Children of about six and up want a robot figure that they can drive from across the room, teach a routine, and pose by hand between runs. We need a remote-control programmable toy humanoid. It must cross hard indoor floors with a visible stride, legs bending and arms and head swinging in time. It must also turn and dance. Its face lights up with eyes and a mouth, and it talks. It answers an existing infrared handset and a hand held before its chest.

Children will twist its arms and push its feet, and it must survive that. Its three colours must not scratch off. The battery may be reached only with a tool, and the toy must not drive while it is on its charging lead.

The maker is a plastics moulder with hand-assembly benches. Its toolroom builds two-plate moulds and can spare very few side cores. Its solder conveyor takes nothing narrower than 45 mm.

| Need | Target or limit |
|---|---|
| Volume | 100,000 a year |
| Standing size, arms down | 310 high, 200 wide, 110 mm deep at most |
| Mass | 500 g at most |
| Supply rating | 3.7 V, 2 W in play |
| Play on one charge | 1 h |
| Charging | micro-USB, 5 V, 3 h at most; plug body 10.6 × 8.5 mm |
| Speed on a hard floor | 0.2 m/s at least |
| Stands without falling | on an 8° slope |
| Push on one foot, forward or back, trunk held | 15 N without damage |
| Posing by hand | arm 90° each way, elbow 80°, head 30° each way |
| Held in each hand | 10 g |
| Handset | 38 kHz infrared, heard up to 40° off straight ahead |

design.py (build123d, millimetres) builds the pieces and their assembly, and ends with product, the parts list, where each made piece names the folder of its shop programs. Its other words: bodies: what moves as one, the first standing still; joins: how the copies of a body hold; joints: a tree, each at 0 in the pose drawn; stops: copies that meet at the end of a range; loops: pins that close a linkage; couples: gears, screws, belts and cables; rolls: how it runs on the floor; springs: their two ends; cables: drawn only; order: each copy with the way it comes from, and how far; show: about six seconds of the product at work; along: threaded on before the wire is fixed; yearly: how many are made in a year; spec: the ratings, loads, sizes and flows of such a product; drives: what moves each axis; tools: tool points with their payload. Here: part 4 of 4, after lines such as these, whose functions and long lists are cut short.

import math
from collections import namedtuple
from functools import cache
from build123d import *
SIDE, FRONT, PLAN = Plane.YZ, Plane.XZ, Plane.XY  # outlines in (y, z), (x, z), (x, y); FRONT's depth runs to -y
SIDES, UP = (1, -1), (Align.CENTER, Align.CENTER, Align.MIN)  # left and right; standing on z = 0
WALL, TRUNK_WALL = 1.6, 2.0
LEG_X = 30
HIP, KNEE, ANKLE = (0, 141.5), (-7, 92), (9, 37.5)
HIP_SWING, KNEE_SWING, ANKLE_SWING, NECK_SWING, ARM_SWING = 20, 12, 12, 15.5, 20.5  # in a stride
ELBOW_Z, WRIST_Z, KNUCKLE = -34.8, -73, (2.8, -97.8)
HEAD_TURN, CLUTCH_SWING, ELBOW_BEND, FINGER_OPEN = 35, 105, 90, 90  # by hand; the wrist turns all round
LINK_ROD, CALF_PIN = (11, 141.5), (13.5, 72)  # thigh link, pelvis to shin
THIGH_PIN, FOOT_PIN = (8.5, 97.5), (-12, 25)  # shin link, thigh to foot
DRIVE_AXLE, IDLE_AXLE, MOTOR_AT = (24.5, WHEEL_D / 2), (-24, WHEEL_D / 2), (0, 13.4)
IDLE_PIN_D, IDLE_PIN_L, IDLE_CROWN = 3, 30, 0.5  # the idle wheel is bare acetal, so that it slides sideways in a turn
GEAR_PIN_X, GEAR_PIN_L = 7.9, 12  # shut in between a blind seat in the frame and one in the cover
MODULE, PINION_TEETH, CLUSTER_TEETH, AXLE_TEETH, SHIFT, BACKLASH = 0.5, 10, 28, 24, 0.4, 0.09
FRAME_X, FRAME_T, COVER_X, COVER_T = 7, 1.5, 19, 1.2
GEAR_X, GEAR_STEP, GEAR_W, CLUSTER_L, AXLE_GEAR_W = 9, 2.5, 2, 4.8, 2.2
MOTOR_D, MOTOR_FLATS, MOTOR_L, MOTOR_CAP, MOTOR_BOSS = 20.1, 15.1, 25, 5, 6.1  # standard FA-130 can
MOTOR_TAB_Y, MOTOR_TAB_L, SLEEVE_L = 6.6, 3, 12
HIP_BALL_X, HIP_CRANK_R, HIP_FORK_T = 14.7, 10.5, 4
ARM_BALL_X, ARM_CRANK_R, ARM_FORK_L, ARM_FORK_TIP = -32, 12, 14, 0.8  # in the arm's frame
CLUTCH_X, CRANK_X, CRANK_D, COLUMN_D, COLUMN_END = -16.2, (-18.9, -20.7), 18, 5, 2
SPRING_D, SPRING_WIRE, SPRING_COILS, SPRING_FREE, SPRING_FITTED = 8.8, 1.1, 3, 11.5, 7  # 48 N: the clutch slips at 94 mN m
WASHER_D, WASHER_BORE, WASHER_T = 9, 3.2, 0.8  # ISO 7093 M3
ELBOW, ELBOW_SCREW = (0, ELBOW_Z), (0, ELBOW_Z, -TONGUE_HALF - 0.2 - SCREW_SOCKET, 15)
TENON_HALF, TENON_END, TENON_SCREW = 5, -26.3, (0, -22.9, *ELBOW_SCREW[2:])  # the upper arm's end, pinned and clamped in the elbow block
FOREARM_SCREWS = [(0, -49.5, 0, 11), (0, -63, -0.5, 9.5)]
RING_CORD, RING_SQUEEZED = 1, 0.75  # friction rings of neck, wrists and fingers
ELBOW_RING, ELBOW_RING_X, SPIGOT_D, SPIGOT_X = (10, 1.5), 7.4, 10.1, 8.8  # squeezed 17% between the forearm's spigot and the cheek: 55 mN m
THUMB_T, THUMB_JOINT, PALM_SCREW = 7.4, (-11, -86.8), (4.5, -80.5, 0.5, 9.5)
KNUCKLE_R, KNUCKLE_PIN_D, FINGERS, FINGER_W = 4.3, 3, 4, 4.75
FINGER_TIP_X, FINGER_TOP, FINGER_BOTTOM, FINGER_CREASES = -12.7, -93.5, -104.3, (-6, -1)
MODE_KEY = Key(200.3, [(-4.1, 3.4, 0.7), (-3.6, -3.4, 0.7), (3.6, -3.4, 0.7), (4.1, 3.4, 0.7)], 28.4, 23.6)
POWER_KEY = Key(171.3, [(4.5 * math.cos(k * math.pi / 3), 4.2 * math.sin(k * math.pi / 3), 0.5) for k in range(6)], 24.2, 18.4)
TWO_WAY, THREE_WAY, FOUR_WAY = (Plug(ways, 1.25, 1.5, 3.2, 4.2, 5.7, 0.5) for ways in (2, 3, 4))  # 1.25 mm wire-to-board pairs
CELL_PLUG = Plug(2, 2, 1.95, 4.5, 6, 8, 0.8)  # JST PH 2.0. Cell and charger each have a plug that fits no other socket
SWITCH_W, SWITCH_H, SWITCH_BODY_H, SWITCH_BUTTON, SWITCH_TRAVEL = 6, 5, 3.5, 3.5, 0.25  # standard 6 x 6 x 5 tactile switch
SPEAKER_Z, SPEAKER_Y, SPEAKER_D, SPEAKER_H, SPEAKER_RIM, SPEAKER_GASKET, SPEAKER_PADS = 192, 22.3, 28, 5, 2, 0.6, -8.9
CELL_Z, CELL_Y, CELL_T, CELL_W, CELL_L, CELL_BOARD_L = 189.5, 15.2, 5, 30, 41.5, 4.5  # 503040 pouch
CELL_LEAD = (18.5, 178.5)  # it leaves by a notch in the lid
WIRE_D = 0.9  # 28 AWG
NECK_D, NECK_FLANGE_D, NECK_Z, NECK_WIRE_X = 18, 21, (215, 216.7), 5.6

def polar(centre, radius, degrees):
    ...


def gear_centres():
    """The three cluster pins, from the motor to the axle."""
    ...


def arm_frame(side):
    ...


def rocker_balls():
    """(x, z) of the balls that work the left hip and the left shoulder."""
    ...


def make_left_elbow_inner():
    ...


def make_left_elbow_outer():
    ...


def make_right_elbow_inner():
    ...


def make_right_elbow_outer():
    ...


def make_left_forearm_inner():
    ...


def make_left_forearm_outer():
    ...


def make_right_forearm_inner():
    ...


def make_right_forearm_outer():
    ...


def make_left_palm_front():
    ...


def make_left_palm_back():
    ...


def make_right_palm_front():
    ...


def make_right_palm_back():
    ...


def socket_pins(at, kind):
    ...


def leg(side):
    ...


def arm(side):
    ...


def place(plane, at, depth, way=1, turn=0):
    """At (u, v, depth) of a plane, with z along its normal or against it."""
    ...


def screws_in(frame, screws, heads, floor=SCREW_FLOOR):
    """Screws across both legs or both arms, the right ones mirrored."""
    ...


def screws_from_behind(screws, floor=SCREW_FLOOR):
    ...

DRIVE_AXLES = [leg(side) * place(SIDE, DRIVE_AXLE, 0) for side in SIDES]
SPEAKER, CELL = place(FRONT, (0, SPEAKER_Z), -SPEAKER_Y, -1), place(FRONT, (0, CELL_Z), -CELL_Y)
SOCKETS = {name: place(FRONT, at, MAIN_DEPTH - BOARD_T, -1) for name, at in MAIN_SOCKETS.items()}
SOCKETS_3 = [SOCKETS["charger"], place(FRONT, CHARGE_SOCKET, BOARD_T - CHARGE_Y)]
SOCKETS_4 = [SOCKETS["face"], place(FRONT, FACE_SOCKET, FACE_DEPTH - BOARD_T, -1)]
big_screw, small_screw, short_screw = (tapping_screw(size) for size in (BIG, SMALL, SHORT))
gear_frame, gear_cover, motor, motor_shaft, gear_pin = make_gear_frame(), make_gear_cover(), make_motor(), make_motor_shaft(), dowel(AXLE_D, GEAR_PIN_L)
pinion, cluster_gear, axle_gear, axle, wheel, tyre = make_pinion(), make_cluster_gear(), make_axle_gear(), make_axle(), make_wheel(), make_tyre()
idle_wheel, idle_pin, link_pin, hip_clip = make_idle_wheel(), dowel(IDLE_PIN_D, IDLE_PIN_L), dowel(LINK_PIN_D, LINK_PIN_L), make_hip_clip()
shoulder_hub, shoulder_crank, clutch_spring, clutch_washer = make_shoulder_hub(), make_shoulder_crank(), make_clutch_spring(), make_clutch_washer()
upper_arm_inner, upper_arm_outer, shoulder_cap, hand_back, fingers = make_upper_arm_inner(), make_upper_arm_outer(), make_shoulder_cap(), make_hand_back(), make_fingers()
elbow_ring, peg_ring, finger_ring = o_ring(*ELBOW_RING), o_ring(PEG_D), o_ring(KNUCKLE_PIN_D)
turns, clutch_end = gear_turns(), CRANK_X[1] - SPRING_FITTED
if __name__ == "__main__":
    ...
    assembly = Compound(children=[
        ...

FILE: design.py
        *[leg(side) * place(SIDE, at, GEAR_PIN_X) * gear_pin for side in SIDES for at in gear_centres()],  # Gear pin
        *[leg(side) * place(SIDE, at, GEAR_X + k * GEAR_STEP, 1, turns[k + 1]) * cluster_gear for side in SIDES for k, at in enumerate(gear_centres())],  # Cluster gear
        *[leg(side) * place(SIDE, DRIVE_AXLE, COVER_X - 0.2 - AXLE_GEAR_W, 1, turns[-1]) * axle_gear for side in SIDES],  # Axle gear
        *[at * axle for at in DRIVE_AXLES],  # Axle
        *[at * wheel for at in DRIVE_AXLES],  # Wheel
        *[at * tyre for at in DRIVE_AXLES],  # Tyre
        *[leg(side) * place(SIDE, IDLE_AXLE, -IDLE_PIN_L / 2) * idle_pin for side in SIDES],  # Idle pin
        *[leg(side) * place(SIDE, IDLE_AXLE, 0) * idle_wheel for side in SIDES],  # Idle wheel
        *[arm(side) * shoulder_hub for side in SIDES],  # Shoulder hub
        *[arm(side) * shoulder_crank for side in SIDES],  # Shoulder crank
        *[arm(side) * place(SIDE, (0, 0), clutch_end) * clutch_spring for side in SIDES],  # Clutch spring
        *[arm(side) * place(SIDE, (0, 0), clutch_end, -1) * clutch_washer for side in SIDES],  # Clutch washer
        *[at * big_screw for at in screws_in(arm_frame, [(0, 0, clutch_end)], -1, WASHER_T)],  # Clutch screw
        *[arm(side) * upper_arm_inner for side in SIDES],  # Upper arm inner
        *[arm(side) * upper_arm_outer for side in SIDES],  # Upper arm outer
        *[at * big_screw for at in screws_in(arm_frame, [(0, 0, COLUMN_END)], 1)],  # Shoulder screw
        *[arm(side) * shoulder_cap for side in SIDES],  # Shoulder cap
        arm_frame(1) * make_left_elbow_inner(),  # Left elbow inner-1
        arm_frame(1) * make_left_elbow_outer(),  # Left elbow outer-1
        arm_frame(-1) * make_right_elbow_inner(),  # Right elbow inner-1
        arm_frame(-1) * make_right_elbow_outer(),  # Right elbow outer-1
        *[at * small_screw for at in screws_in(arm_frame, [ELBOW_SCREW, TENON_SCREW], -1)],  # Elbow screw
        *[arm(side) * place(SIDE, ELBOW, ELBOW_RING_X) * elbow_ring for side in SIDES],  # Elbow ring
        arm_frame(1) * make_left_forearm_inner(),  # Left forearm inner-1
        arm_frame(1) * make_left_forearm_outer(),  # Left forearm outer-1
        arm_frame(-1) * make_right_forearm_inner(),  # Right forearm inner-1
        arm_frame(-1) * make_right_forearm_outer(),  # Right forearm outer-1
        *[at * small_screw for at in screws_in(arm_frame, FOREARM_SCREWS, -1)],  # Forearm screw
        *[arm(side) * Pos(0, 0, WRIST_Z + WALL + RING_SQUEEZED / 2) * peg_ring for side in SIDES],  # Wrist ring
        arm_frame(1) * make_left_palm_front(),  # Left palm front-1
        arm_frame(1) * make_left_palm_back(),  # Left palm back-1
        arm_frame(-1) * make_right_palm_front(),  # Right palm front-1
        arm_frame(-1) * make_right_palm_back(),  # Right palm back-1
        *[arm_frame(side) * screws_from_behind([(side * PALM_SCREW[0], *PALM_SCREW[1:])])[0] * small_screw for side in SIDES],  # Palm screw
        *[arm(side) * hand_back for side in SIDES],  # Hand back
        *[arm(side) * fingers for side in SIDES],  # Fingers
        *[arm(side) * place(FRONT, KNUCKLE, way * (FINGERS * FINGER_W + RING_SQUEEZED) / 2) * finger_ring for side in SIDES for way in SIDES],  # Finger ring
    ])


# ======== The product

HANDS = {1: "left", -1: "right"}
X, Y, Z = Vector(1, 0, 0), Vector(0, 1, 0), Vector(0, 0, 1)


def xyz(vector):
    return [round(v, 3) for v in Vector(vector)]


def copies(name, count=1, side=1):
    """The copies of a piece; where both limbs have that many, the left one's come first."""
    return [f"{name}-{k + 1 + count * (side < 0)}" for k in range(count)]


def one(name, side=1):
    """One limb's copy of a piece that both share, or with {} in the name, of its own piece."""
    return name.format(HANDS[side].title()) + "-1" if "{}" in name else copies(name, 1, side)[0]


def on_main_board(part):
    """Its sockets, or the plugs in them."""
    return [*copies(f"Two-way {part}", 3), f"Three-way {part}-1", f"Four-way {part}-1", f"Cell {part}-1"]


def put(what, way=Z, travel=40):
    return {"put": what if isinstance(what, list) else [what], "from": xyz(way), "travel": travel}


def group(name, first, *steps):
    return {"group": name, "steps": [{"put": [first]}, *steps]}


def hinge(name, on, moves, at, axis, swing=None, **more):
    return {"name": name, "type": "hinge", "on": on, "moves": moves, "at": xyz(at), "axis": xyz(axis), **({"range": swing} if swing else {}), **more}


def made(material, finish, *names):
    return {name: {"folder": name.lower().replace(" ", "_"), "material": material, "finish": finish} for name in names}


def handed(*names):
    return [f"{hand} {name}" for hand in ("Left", "Right") for name in names]


def bought(what, *names, **more):
    return {name: {"bought": what, **more} for name in names}


WHITE, BLACK, BLUE = "#f0f0f0 plastic", "#141414 plastic", "#3f86d2 plastic"
MOTOR_NAME, CELL_NAME = "small brushed DC motor 130, 3.7 V, 13000 rpm, knurled shaft", "protected lithium polymer pouch cell 503040, 3.7 V, 600 mAh, leads"
SPEAKER_NAME, SWITCH_NAME = "small loudspeaker 28 x 5, 8 ohm, 0.5 W", "tactile switch 6 x 6 x 5, surface mount, 1.6 N"
PIECES = {
    **made("ABS", WHITE, "Chest shell", "Back shell", "Head front", "Head back", "Pelvis", "Hip cap", "Cell tray", "Cell lid", "Hand back",
           *handed(*(f"{link} {half}" for link in ("thigh", "shin", "foot", "elbow", "forearm") for half in ("inner", "outer")))),
    **made("ABS", BLACK, "Waist trim", "Sensor bezel", "Light mask", "Ear", "Upper arm inner", "Upper arm outer", "Fingers", *handed("thigh panel", "palm front", "palm back")),
    **made("ABS", BLUE, "Mode key", "Power key", "Shoulder cap"),
    **made("PC", "black smoked clear plastic", "Visor"),
    **made("PET", "frosted smoked clear plastic", "Diffuser"),
    **made("acetal (POM)", BLACK, "Idle wheel"),
    **made("acetal (POM)", "#e8e4d4 plastic", "Rocker", "Yoke", "Hip crank", "Thigh link", "Shin link", "Shoulder hub", "Shoulder crank", "Gear frame", "Gear cover", "Pinion", "Cluster gear", "Axle gear", "Wheel"),
    **made("TPE", "black rubber", "Tyre"),
    **made("cold-heading steel C10C", "nickel", "Axle", "Cross pin", "Hip shaft"),
    **made("spring steel", "steel", "Clutch spring"),
    **made("foam", "white foam", "Cell tape"),
    **made("FR4", "green", "Main board", "Face board", "Charge board"),
    **bought("TAPPING 2.3x8", *(f"{at} screw" for at in ("Trunk", "Hip cap", "Thigh", "Knee", "Shin", "Toe", "Clutch", "Shoulder"))),
    **bought("TAPPING 2x8", *(f"{at} screw" for at in ("Main board", "Cell tray", "Head", "Yoke", "Heel", "Gearbox", "Elbow", "Forearm", "Palm"))),
    **bought("TAPPING 1.7x5", "Charge board screw", "Face board screw"),
    **bought("ISO2338 3x16", "Thigh pin", "Calf pin"), **bought("ISO2338 3x30", "Idle pin"), **bought("ISO2338 4x50", "Link rod"), **bought("DIN6799 4", "Hip clip"),
    **bought("ISO2338 2x12", "Gear pin"), **bought("ORING 10x1.5", "Elbow ring"), **bought("ORING 5x1", "Neck ring", "Wrist ring"), **bought("ORING 3x1", "Finger ring"),
    **bought("large or penny washer ISO7093 M3, 9 x 0.8, zinc steel", "Clutch washer", material="mild steel", finish="zinc steel", grams=0.35),
    **bought(MOTOR_NAME, "Motor", material="steel", finish="zinc steel", grams=16), **bought(MOTOR_NAME, "Motor shaft", material="steel", finish="steel", grams=0.93),
    **bought(CELL_NAME, "Cell", material="foil pouch, lithium polymer", finish="silver foil", grams=12),
    **bought(CELL_NAME, "Cell guard", material="protection board under polyimide tape", finish="yellow tape", grams=0.75),
    **bought(SPEAKER_NAME, "Speaker basket", material="zinc steel", finish="zinc steel", grams=5.2),
    **bought(SPEAKER_NAME, "Speaker cone", material="paper or polyester film", finish="black", grams=0.16, flexible=True),
    **bought(SPEAKER_NAME, "Speaker gasket", material="grey board", finish="grey", grams=0.08),
    **bought(SPEAKER_NAME, "Speaker terminals", material="epoxy board with solder pads", finish="green", grams=0.03),
    **bought(SWITCH_NAME, "Switch body", material="pa6", finish="black plastic", grams=0.25), **bought(SWITCH_NAME, "Switch button", material="pom", finish="grey plastic", grams=0.034),
    **bought("infrared emitting diode 3 mm, 940 nm, 50 mA, on a spacer", "Emitter", material="epoxy, tinned leads", finish="dark grey plastic", grams=0.2),
    **bought("infrared receiver module TSOP38238, 38 kHz, 2.5 to 5.5 V, on a spacer", "Receiver", material="epoxy, tinned leads", finish="black plastic", grams=0.4),
    **bought("micro-USB B socket, upright, 1.8 A", "USB socket", material="tinned brass", finish="nickel", grams=0.4),
    **{f"{word}-way {part}": {"bought": f"wire-to-board {part}, 1.25 mm, {ways} ways, keyed, 1 A", "material": "pa6, tinned brass", "finish": "white plastic", "grams": 0.03 * ways}
       for word, ways in (("Two", 2), ("Three", 3), ("Four", 4)) for part in ("socket", "plug")},
    **{f"Cell {part}": {"bought": f"wire-to-board {part}, JST PH 2.0 mm, 2 ways, keyed, 2 A", "material": "pa6, tinned brass", "finish": "white plastic", "grams": 0.12} for part in ("socket", "plug")},
}
BODIES = {"trunk": ["Chest shell-1"], "rocker": ["Rocker-1", "Yoke-1", "Yoke screw-1", "Neck ring-1"],
          "head": ["Head front-1", "Head back-1", "Visor-1", "Light mask-1", "Diffuser-1", "Face board-1", "Four-way socket-2", "Four-way plug-2", *copies("Ear", 2), *copies("Head screw", 4), *copies("Face board screw", 2)],
          "mode key": ["Mode key-1", "Switch button-1"], "power key": ["Power key-1", "Switch button-2"]}
# A key's range is its switch's travel; outward it has KEY_FREE of play before its flange meets the chest
JOINTS = [hinge("neck", "trunk", "rocker", (0, 0, NECK_Z[0]), Z, [-NECK_SWING, NECK_SWING]),
          hinge("head turn", "rocker", "head", (0, 0, NECK_Z[0]), Z, [-HEAD_TURN, HEAD_TURN], holds_by=["Neck ring-1", "Head front-1"]),
          *({"name": name, "type": "slide", "on": "trunk", "moves": name, "at": [0, -key.face, key.z], "axis": xyz(Y), "range": [0, SWITCH_TRAVEL]} for name, key in (("mode key", MODE_KEY), ("power key", POWER_KEY)))]
JOINS = [["Waist trim-1", "Chest shell-1", "glue"], ["Sensor bezel-1", "Chest shell-1", "glue"], ["Speaker gasket-1", "Back shell-1", "glue"], ["Cell guard-1", "Cell-1", "glue"],
         *([ear, "Head front-1", "glue"] for ear in copies("Ear", 2)), *(["Cell tape-1", to, "glue"] for to in ("Cell-1", "Cell tray-1")), ["Diffuser-1", "Light mask-1", "glue"],
         *([part, "Main board-1", "solder"] for part in [*copies("Switch body", 2), *copies("Emitter", 2), "Receiver-1", *on_main_board("socket")]),
         ["Four-way socket-2", "Face board-1", "solder"], ["Three-way socket-2", "Charge board-1", "solder"], ["USB socket-1", "Charge board-1", "solder"],
         *([a, b, "press"] for word, count in (("Two-way", 3), ("Three-way", 2), ("Four-way", 2), ("Cell", 1)) for a, b in zip(copies(f"{word} plug", count), copies(f"{word} socket", count)))]
STOPS = [{"joint": "head turn", "at": way * HEAD_TURN, "between": ["Head back-1", "Back shell-1"]} for way in SIDES]
LOOPS, COUPLES, SPRINGS, DRIVES, TOOLS, LIMBS_BUILT = [], [], [], [], [], []

def add_leg(side):
    hand, out, at = HANDS[side], X * side, lambda yz: (side * LEG_X, *yz)
    body, mine, several = lambda name: f"{hand} {name}", lambda name: one(name, side), lambda name, count: copies(name, count, side)
    gears, pins = several("Cluster gear", 3), several("Gear pin", 3)
    BODIES.update({
        body("thigh"): [*map(mine, ("Hip crank", "Thigh pin", "{} thigh inner", "{} thigh outer", "{} thigh panel", "Knee screw")), *several("Thigh screw", 2)],
        body("shin"): [mine("{} shin inner"), mine("{} shin outer"), mine("Calf pin"), *several("Shin screw", 2)],
        body("foot"): [*map(mine, ("{} foot inner", "{} foot outer", "Toe screw", "Heel screw", "Gear frame", "Gear cover", "Motor", "Idle pin")), *pins, *several("Gearbox screw", 2)],
        body("thigh link"): [mine("Thigh link")], body("shin link"): [mine("Shin link"), mine("Cross pin")], body("motor"): [mine("Motor shaft"), mine("Pinion")],
        **{body(f"gear {k + 1}"): [gear] for k, gear in enumerate(gears)},
        body("drive wheel"): list(map(mine, ("Axle", "Wheel", "Tyre", "Axle gear"))), body("idle wheel"): [mine("Idle wheel")]})
    train = [("motor", MOTOR_AT, mine("Pinion")), *((f"gear {k + 1}", centre, gears[k]) for k, centre in enumerate(gear_centres())), ("drive wheel", DRIVE_AXLE, mine("Axle gear"))]
    JOINTS.extend([hinge(body("hip"), "trunk", body("thigh"), at(HIP), X, [-HIP_SWING, HIP_SWING], holds_by="load"),
                   hinge(body("knee"), body("thigh"), body("shin"), at(KNEE), X, [-KNEE_SWING, KNEE_SWING]),
                   hinge(body("ankle"), body("shin"), body("foot"), at(ANKLE), X, [-ANKLE_SWING, ANKLE_SWING]),
                   hinge(body("thigh link"), "trunk", body("thigh link"), at(LINK_ROD), X), hinge(body("shin link"), body("thigh"), body("shin link"), at(THIGH_PIN), X),
                   *(hinge(body(name), body("foot"), body(name), at(centre), X) for name, centre, *_ in [*train, ("idle wheel", IDLE_AXLE)])])
    ball_x, ball_z = rocker_balls()[0]
    LOOPS.extend([{"between": [body("thigh link"), body("shin")], "at": xyz(at(CALF_PIN)), "axis": xyz(X)}, {"between": [body("shin link"), body("foot")], "at": xyz(at(FOOT_PIN)), "axis": xyz(X)},
                  {"between": [body("thigh"), "rocker"], "type": "slot", "at": [side * ball_x, 0, ball_z], "axis": xyz(X), "along": xyz(Vector(-side / ball_x, 0, 1 / HIP_CRANK_R).normalized())}])
    COUPLES.extend({"follows": body(fast[0]), "drive": body(slow[0]), "ratio": -teeth / PINION_TEETH, "between": [fast[2], slow[2]]}
                   for fast, slow, teeth in reversed(list(zip(train, train[1:], [CLUSTER_TEETH] * 3 + [AXLE_TEETH]))))
    STOPS.extend({"joint": body("hip"), "at": way * HIP_SWING, "between": [mine("{} thigh inner"), "Pelvis-1"]} for way in SIDES)
    DRIVES.append({"joint": body("drive wheel"), "by": [mine("Motor"), mine("Motor shaft")], "rated": 0.025, "peak": 0.033, "speed": 1200})  # at 0.4 A, and at the bridge's limit
    pressed = [("Pinion", "Motor shaft"), ("Axle gear", "Axle"), ("Wheel", "Axle"), ("Tyre", "Wheel"), ("Shin link", "Cross pin"), ("Calf pin", "{} shin inner"), ("Thigh pin", "{} thigh outer")]
    JOINS.extend([[mine("{} thigh panel"), mine("{} thigh outer"), "glue"], *([mine(a), mine(b), "press"] for a, b in pressed), *([pin, mine("Gear frame"), "press"] for pin in pins)])
    # The leg is stacked from its inner side outward; the gearbox lies on the +x side of either foot
    linkage = [put(mine("{} shin inner"), out, 60), put(mine("Calf pin"), out), put(mine("Thigh link"), out), put("@" + body("shin link"), out, 60), put(mine("{} shin outer"), out)]
    drive = [put("@" + body("gearbox"), out, 60), put(mine("Idle pin"), out, 60), put(mine("Idle wheel"), out)]
    LIMBS_BUILT.extend([
        group(body("drive wheel"), mine("Axle"), put(mine("Wheel"), -X), put(mine("Tyre"), -X)),
        group(body("gearbox"), mine("Gear frame"), put(pins, X), put([mine("Motor"), mine("Motor shaft")], -X), put(mine("Pinion"), X), *(put(gear, X) for gear in gears),
              put("@" + body("drive wheel"), -X, 60), put(mine("Axle gear"), X), put(mine("Gear cover"), X), put(several("Gearbox screw", 2), -X)),
        group(body("shin link"), mine("Shin link"), put(mine("Cross pin"), out, 60)),
        group(body("outer thigh"), mine("{} thigh outer"), put(mine("Thigh pin"), -out)),
        group(body("leg"), mine("{} foot inner"), *(linkage + drive if side > 0 else drive + linkage), put(mine("{} foot outer"), out), put("@" + body("outer thigh"), out),
              put(mine("{} thigh inner"), -out), put([mine("Toe screw"), mine("Heel screw"), *several("Shin screw", 2), mine("Knee screw"), *several("Thigh screw", 2)], -out))])


def add_arm(side):
    hand, at = HANDS[side], lambda x, y, z: (arm_frame(side) * Pos(side * x, y, z)).position
    body, mine, several = lambda name: f"{hand} {name}", lambda name: one(name, side), lambda name, count: copies(name, count, side)
    out, up, rings = at(1, 0, 0) - at(0, 0, 0), at(0, 0, 1) - at(0, 0, 0), several("Finger ring", 2)[::side]
    raising = out * -side  # a positive turn lifts the hand forward
    BODIES.update({
        body("shoulder crank"): [mine("Shoulder crank")],
        body("upper arm"): list(map(mine, ("Shoulder hub", "Clutch spring", "Clutch washer", "Clutch screw", "Upper arm inner", "Upper arm outer", "Shoulder screw", "Shoulder cap", "{} elbow inner", "{} elbow outer"))) + several("Elbow screw", 2),
        body("forearm"): [mine("{} forearm inner"), mine("{} forearm outer"), mine("Elbow ring"), *several("Forearm screw", 2)],
        body("hand"): list(map(mine, ("{} palm front", "{} palm back", "Palm screw", "Hand back", "Wrist ring"))), body("fingers"): [mine("Fingers"), *rings]})
    JOINTS.extend([hinge(body("shoulder"), "trunk", body("shoulder crank"), at(0, 0, 0), raising, [-ARM_SWING, ARM_SWING]),
                   hinge(body("arm raise"), body("shoulder crank"), body("upper arm"), at(0, 0, 0), raising, [-CLUTCH_SWING, CLUTCH_SWING], holds_by=[mine("Shoulder hub"), mine("Shoulder crank")]),
                   hinge(body("elbow"), body("upper arm"), body("forearm"), at(0, *ELBOW), raising, [0, ELBOW_BEND], holds_by=[mine("Elbow ring"), mine("{} elbow outer")]),
                   hinge(body("wrist"), body("forearm"), body("hand"), at(0, 0, WRIST_Z), up * side, holds_by=[mine("Wrist ring"), mine("{} forearm outer")]),
                   hinge(body("fingers"), body("hand"), body("fingers"), at(KNUCKLE[0], 0, KNUCKLE[1]), Y * -side, [0, FINGER_OPEN], holds_by=[rings[0], mine("{} palm front")])])
    ball_x, ball_z = rocker_balls()[1]
    path = X * (-side / ball_x) - up / ARM_CRANK_R
    LOOPS.append({"between": [body("shoulder crank"), "rocker"], "type": "slot", "at": xyz((side * ball_x, 0, ball_z)), "axis": xyz(out), "along": xyz(path.normalized())})
    STOPS.extend({"joint": body("shoulder"), "at": way * ARM_SWING, "between": [mine("Shoulder crank"), shell]} for way, shell in zip(SIDES, ("Chest shell-1", "Back shell-1")))
    STOPS.extend({"joint": body("arm raise"), "at": way * CLUTCH_SWING, "between": [mine("Shoulder hub"), shell]} for way, shell in zip(SIDES, ("Back shell-1", "Chest shell-1")))
    SPRINGS.append({"copy": mine("Clutch spring"), "from": [body("upper arm"), xyz(at(CRANK_X[1] - SPRING_FITTED, 0, 0))], "to": [body("shoulder crank"), xyz(at(CRANK_X[1], 0, 0))]})
    TOOLS.append({"on": mine("Fingers"), "at": xyz(at(-4, 0, FINGER_TOP)), "payload_kg": 0.01})
    JOINS.extend([[mine("Shoulder cap"), mine("Upper arm outer"), "glue"], [mine("Hand back"), mine("{} palm front"), "glue"]])
    LIMBS_BUILT.extend([
        group(body("fingers"), mine("Fingers"), put(rings[0], -Y), put(rings[1], Y)),
        group(body("hand"), mine("{} palm back"), put("@" + body("fingers"), -Y), put(mine("{} palm front"), -Y), put(mine("Palm screw"), Y), put(mine("Hand back"), out),
              {"put": [mine("Wrist ring")], "in_place": "opened"}),  # the ring stays whole and is stretched over the peg's head
        group(body("forearm"), mine("{} forearm outer"), put(mine("Elbow ring"), out), put("@" + body("hand"), -out), put(mine("{} forearm inner"), -out), put(several("Forearm screw", 2), -out)),
        group(body("arm"), mine("Shoulder hub"), *(put(mine(name), -out) for name in ("Shoulder crank", "Clutch spring", "Clutch washer", "Clutch screw")),
              *(put(mine(name), out) for name in ("Upper arm inner", "Upper arm outer", "Shoulder screw", "Shoulder cap")),
              put(mine("{} elbow inner"), -out), put("@" + body("forearm"), out), put(mine("{} elbow outer"), out), put(several("Elbow screw", 2), -out))])


for limb_side in SIDES:
    add_leg(limb_side)
    add_arm(limb_side)

ORDER = [
    *LIMBS_BUILT,
    group("face board", "Face board-1", put("Four-way socket-2", Y)),
    group("face", "Light mask-1", put("Diffuser-1", -Y), put("@face board", Y), put(copies("Face board screw", 2), Y), put("Four-way plug-2", Y)),
    group("rocker", "Rocker-1", {"put": ["Neck ring-1"], "in_place": "opened"}),  # the ring stays whole and is stretched over the peg's head
    group("head", "Head front-1", put("Visor-1", Y), put("@face", Y), put("@rocker", Y), put("Head back-1", Y), put(copies("Head screw", 4), Y), put("Ear-1", X), put("Ear-2", -X)),
    group("hip shaft", "Hip shaft-1", put("Hip crank-1", X), put("Hip crank-2", -X)),
    group("frame", "Pelvis-1", put(["Link rod-1"]), put("@hip shaft"), put("Hip cap-1"), put(copies("Hip cap screw", 4)),
          *(step for side in SIDES for step in (put(f"@{HANDS[side]} leg", X * side, 60), put(one("Hip clip", side), Z, 12), put(one("{} thigh panel", side), X * side))), put("@head")),
    group("main board", "Main board-1", *(put([f"Switch body-{k}", f"Switch button-{k}"], -Y) for k in (1, 2)), put([*copies("Emitter", 2), "Receiver-1"], -Y), put(on_main_board("socket"), Y)),
    group("charge board", "Charge board-1", put("USB socket-1", Y), put("Three-way socket-2", -Y)),
    group("back", "Back shell-1", put([f"Speaker {part}-1" for part in ("basket", "cone", "gasket", "terminals")], -Y), put("@charge board", -Y), put(copies("Charge board screw", 2), -Y), put("Three-way plug-2", -Y),
          put("Cell tray-1", -Y), put("Cell tape-1", -Y), put(["Cell-1", "Cell guard-1"], -Y), put("Cell lid-1", -Y), put(copies("Cell tray screw", 3), -Y)),
    # The chest lies on its face, and everything is laid into its saddles from above, one thing at a time
    {"put": ["Chest shell-1"]}, put("Waist trim-1", -Y), put(["Sensor bezel-1", "Mode key-1", "Power key-1"], Y), put("@main board", Y), put(copies("Main board screw", 4), Y),
    *(put(f"@{HANDS[side]} arm", Y, 60) for side in SIDES),
    {"put": ["Yoke-1"], "path": [xyz(Z * -7), xyz(Y * 40)]}, put("@frame", Y, 80), put("Yoke screw-1", Y),
    put(on_main_board("plug"), Y), put("@back", Y, 60), put(copies("Trunk screw", 6), Y)]

# Supply: the cell gives 3.7 V through its guard, its 2 A plug and a 1.1 A resettable fuse: 0.55 A in play, and 1.4 A for an instant,
# when the rail keeps 2.8 V of a 3.5 V cell. The power key turns the rail's transistor on and the controller holds it; at the next press
# the controller lets go, and the drives lose their rail. A 3.0 V regulator feeds controller, sound memory and receiver, 30 mA.
# Motors: one half of the DRV8847 each, by a twin lead through hip, knee and ankle; 0.2 A running, chopped at 0.5 A. The controller ramps
# them to full speed in 0.3 s, 0.8 m/s2 where 2 would rear the robot, and reads their shunts to cut a stall off. No brakes or encoders.
# Speaker: PAM8302A, 0.1 A in the mean and 0.3 A at most. Face: the switched rail, 20 mA scanned and 70 mA at most, with clock and data, through the neck.
# Emitters, receiver and both keys sit on the main board. Charging: 5 V from USB, 0.26 A through the MCP73831 and its own lead, behind the fuse.
# That lead's third wire tells the controller that USB is plugged in, and the controller then keeps both motors off.
CABLES = []


def lead(colour, *way):
    CABLES.append({"d": WIRE_D, "finish": f"{colour} pvc", "through": [[body, xyz(at), xyz(Vector(toward).normalized())] for body, at, toward in way]})


def way_out(at, kind, k):
    """Where wire k leaves the plug that stands there."""
    return (at * Pos(*socket_pins((0, 0), kind)[k], kind.high)).position


def coil(centre, radius, start, quarters, back, front):
    """A loop of slack between two depths, so that the back lifts far enough for fingers to reach the plugs."""
    way, steps = math.copysign(1, quarters), abs(quarters)
    for k in range(steps + 1):
        (x, z), (dx, dz) = polar(centre, radius, start + 90 * k * way), polar((0, 0), way, start + 90 * k * way + 90)
        yield "trunk", (x, back + (front - back) * k / steps, z), (dx, -0.15, dz)


def add_motor_leads(side):
    foot, shin, thigh = (f"{HANDS[side]} {link}" for link in ("foot", "shin", "thigh"))
    for k, (way, colour) in enumerate(((-1, "red"), (1, "black"))):
        tab = Vector(side * LEG_X + FRAME_X - MOTOR_L - MOTOR_TAB_L / 2, MOTOR_AT[0] + way * MOTOR_TAB_Y, MOTOR_AT[1] + 1)
        x, y, z = side * (LEG_X - 3.4), way / 2, HIP[1] + 8.4  # the leads run between the two links
        end = way_out(SOCKETS[f"{HANDS[side]} motor"], TWO_WAY, k)
        lead(colour, (foot, tab, Z), (foot, (tab.X + 4, tab.Y / 2 + 4, 25), (1, -way * 0.3, 1)), (shin, (side * LEG_X - 8, ANKLE[0] + y, ANKLE[1]), (-0.2 * side, 0, 1)),
             (shin, (side * (LEG_X - 14), y + 7, 54), Z),  # this bow gives the knee and the hip their slack
             (shin, (side * (LEG_X - 4.5), y + 4, 74), (0.2 * side, -0.2, 1)), (shin, (x, y + 1, 90), Z), (thigh, (x, y + 1.5, 106), (0, 0.1, 1)), (thigh, (x, y + 5.5, 128), (0, 0.1, 1)), (thigh, (x, y + 6.4, 143), Z),
             (thigh, (x - side * 4.5, y + 6, z + 0.6), (-side, 0, 0.1)), ("trunk", (side * 18.6, y + 7, z + 1), (-side, 0.3, 0.5)), ("trunk", (side * 15.5, y + 8.5, 155), (-side, 0, 1)),
             ("trunk", (end.X + side * 2, 6, 161), (-0.3 * side, -0.4, 1)), ("trunk", end, -Y))


for limb_side in SIDES:
    add_motor_leads(limb_side)
for wire, shade in enumerate(("black", "red")):
    lead(shade, ("trunk", (CELL_LEAD[0], CELL_Y - CELL_T + 0.7, CELL_LEAD[1] + 1.5 * wire - 0.75), -Y), *coil((16, 175), 6 - wire, 90, 4, 5, -0.5), ("trunk", way_out(SOCKETS["cell"], CELL_PLUG, wire), -Y))
    pad, over = (SPEAKER * Pos(2.6 * wire - 1.3, SPEAKER_PADS - 1.8, -3.4)).position, (wire - 7, CELL_Y - 1, CELL_Z + CELL_W / 2 + 3.5)  # the speaker's lead passes over the tray
    lead(shade, ("trunk", pad, Z), ("trunk", over, -Y), *coil((-9.5, 202.5), 4 + wire, 90, 4, 6.5, 3.5), ("trunk", way_out(SOCKETS["speaker"], TWO_WAY, wire), -Y))
for wire, shade in enumerate(("black", "red", "yellow")):
    lead(shade, ("trunk", way_out(SOCKETS_3[1], THREE_WAY, wire), -Y), *coil((-16, 175), 6 - wire, 270, -6, 3, -0.5), ("trunk", way_out(SOCKETS_3[0], THREE_WAY, wire), -Y))
for wire, shade in enumerate(("black", "yellow", "blue", "red")):
    bunch = (NECK_WIRE_X + wire // 2 - 0.5, wire % 2 - 0.5)
    lead(shade, ("trunk", way_out(SOCKETS["face"], FOUR_WAY, wire), Y), ("head", (*bunch, NECK_Z[0] - 1), Z), ("head", (*bunch, NECK_Z[1] + 5), Z), ("head", way_out(SOCKETS_4[-1], FOUR_WAY, wire), -Y))

product = {
    "name": "Remote-control programmable toy humanoid",
    "yearly": 100000,
    "pieces": PIECES, "bodies": BODIES, "joins": JOINS, "joints": JOINTS, "stops": STOPS, "loops": LOOPS, "couples": COUPLES, "springs": SPRINGS, "drives": DRIVES, "tools": TOOLS,
    "rolls": {"along": xyz(-Y), "wheels": [[f"{HANDS[side]} {name} wheel", one(tread, side)] for side in SIDES for name, tread in (("drive", "Tyre"), ("idle", "Idle wheel"))]},
    "cables": CABLES, "order": ORDER,
    "show": [{"light": True, "seconds": 0.4},
             {"move": {"roll": 35, "left hip": -16}, "seconds": 0.8}, {"move": {"roll": 100, "left hip": 16}, "seconds": 1.1}, {"move": {"roll": 135, "left hip": 0}, "seconds": 0.8},
             {"move": {"head turn": 25, "left arm raise": 45, "left elbow": 75, "left wrist": -80, "right arm raise": 20, "right elbow": 45, "right wrist": 40}, "seconds": 1.2},
             {"move": {"left fingers": 80, "right fingers": 80, "left hip": -10}, "seconds": 0.7},
             {"move": {"roll": 0, "left hip": 0, "head turn": 0, **{f"{hand} {joint}": 0 for hand in HANDS.values() for joint in ("arm raise", "elbow", "wrist", "fingers")}}, "seconds": 1.5}],
    "spec": {"size": [None, None, 275], "grams": 420, "volts": 3.7, "watts": 2, "run_hours": 1},
}
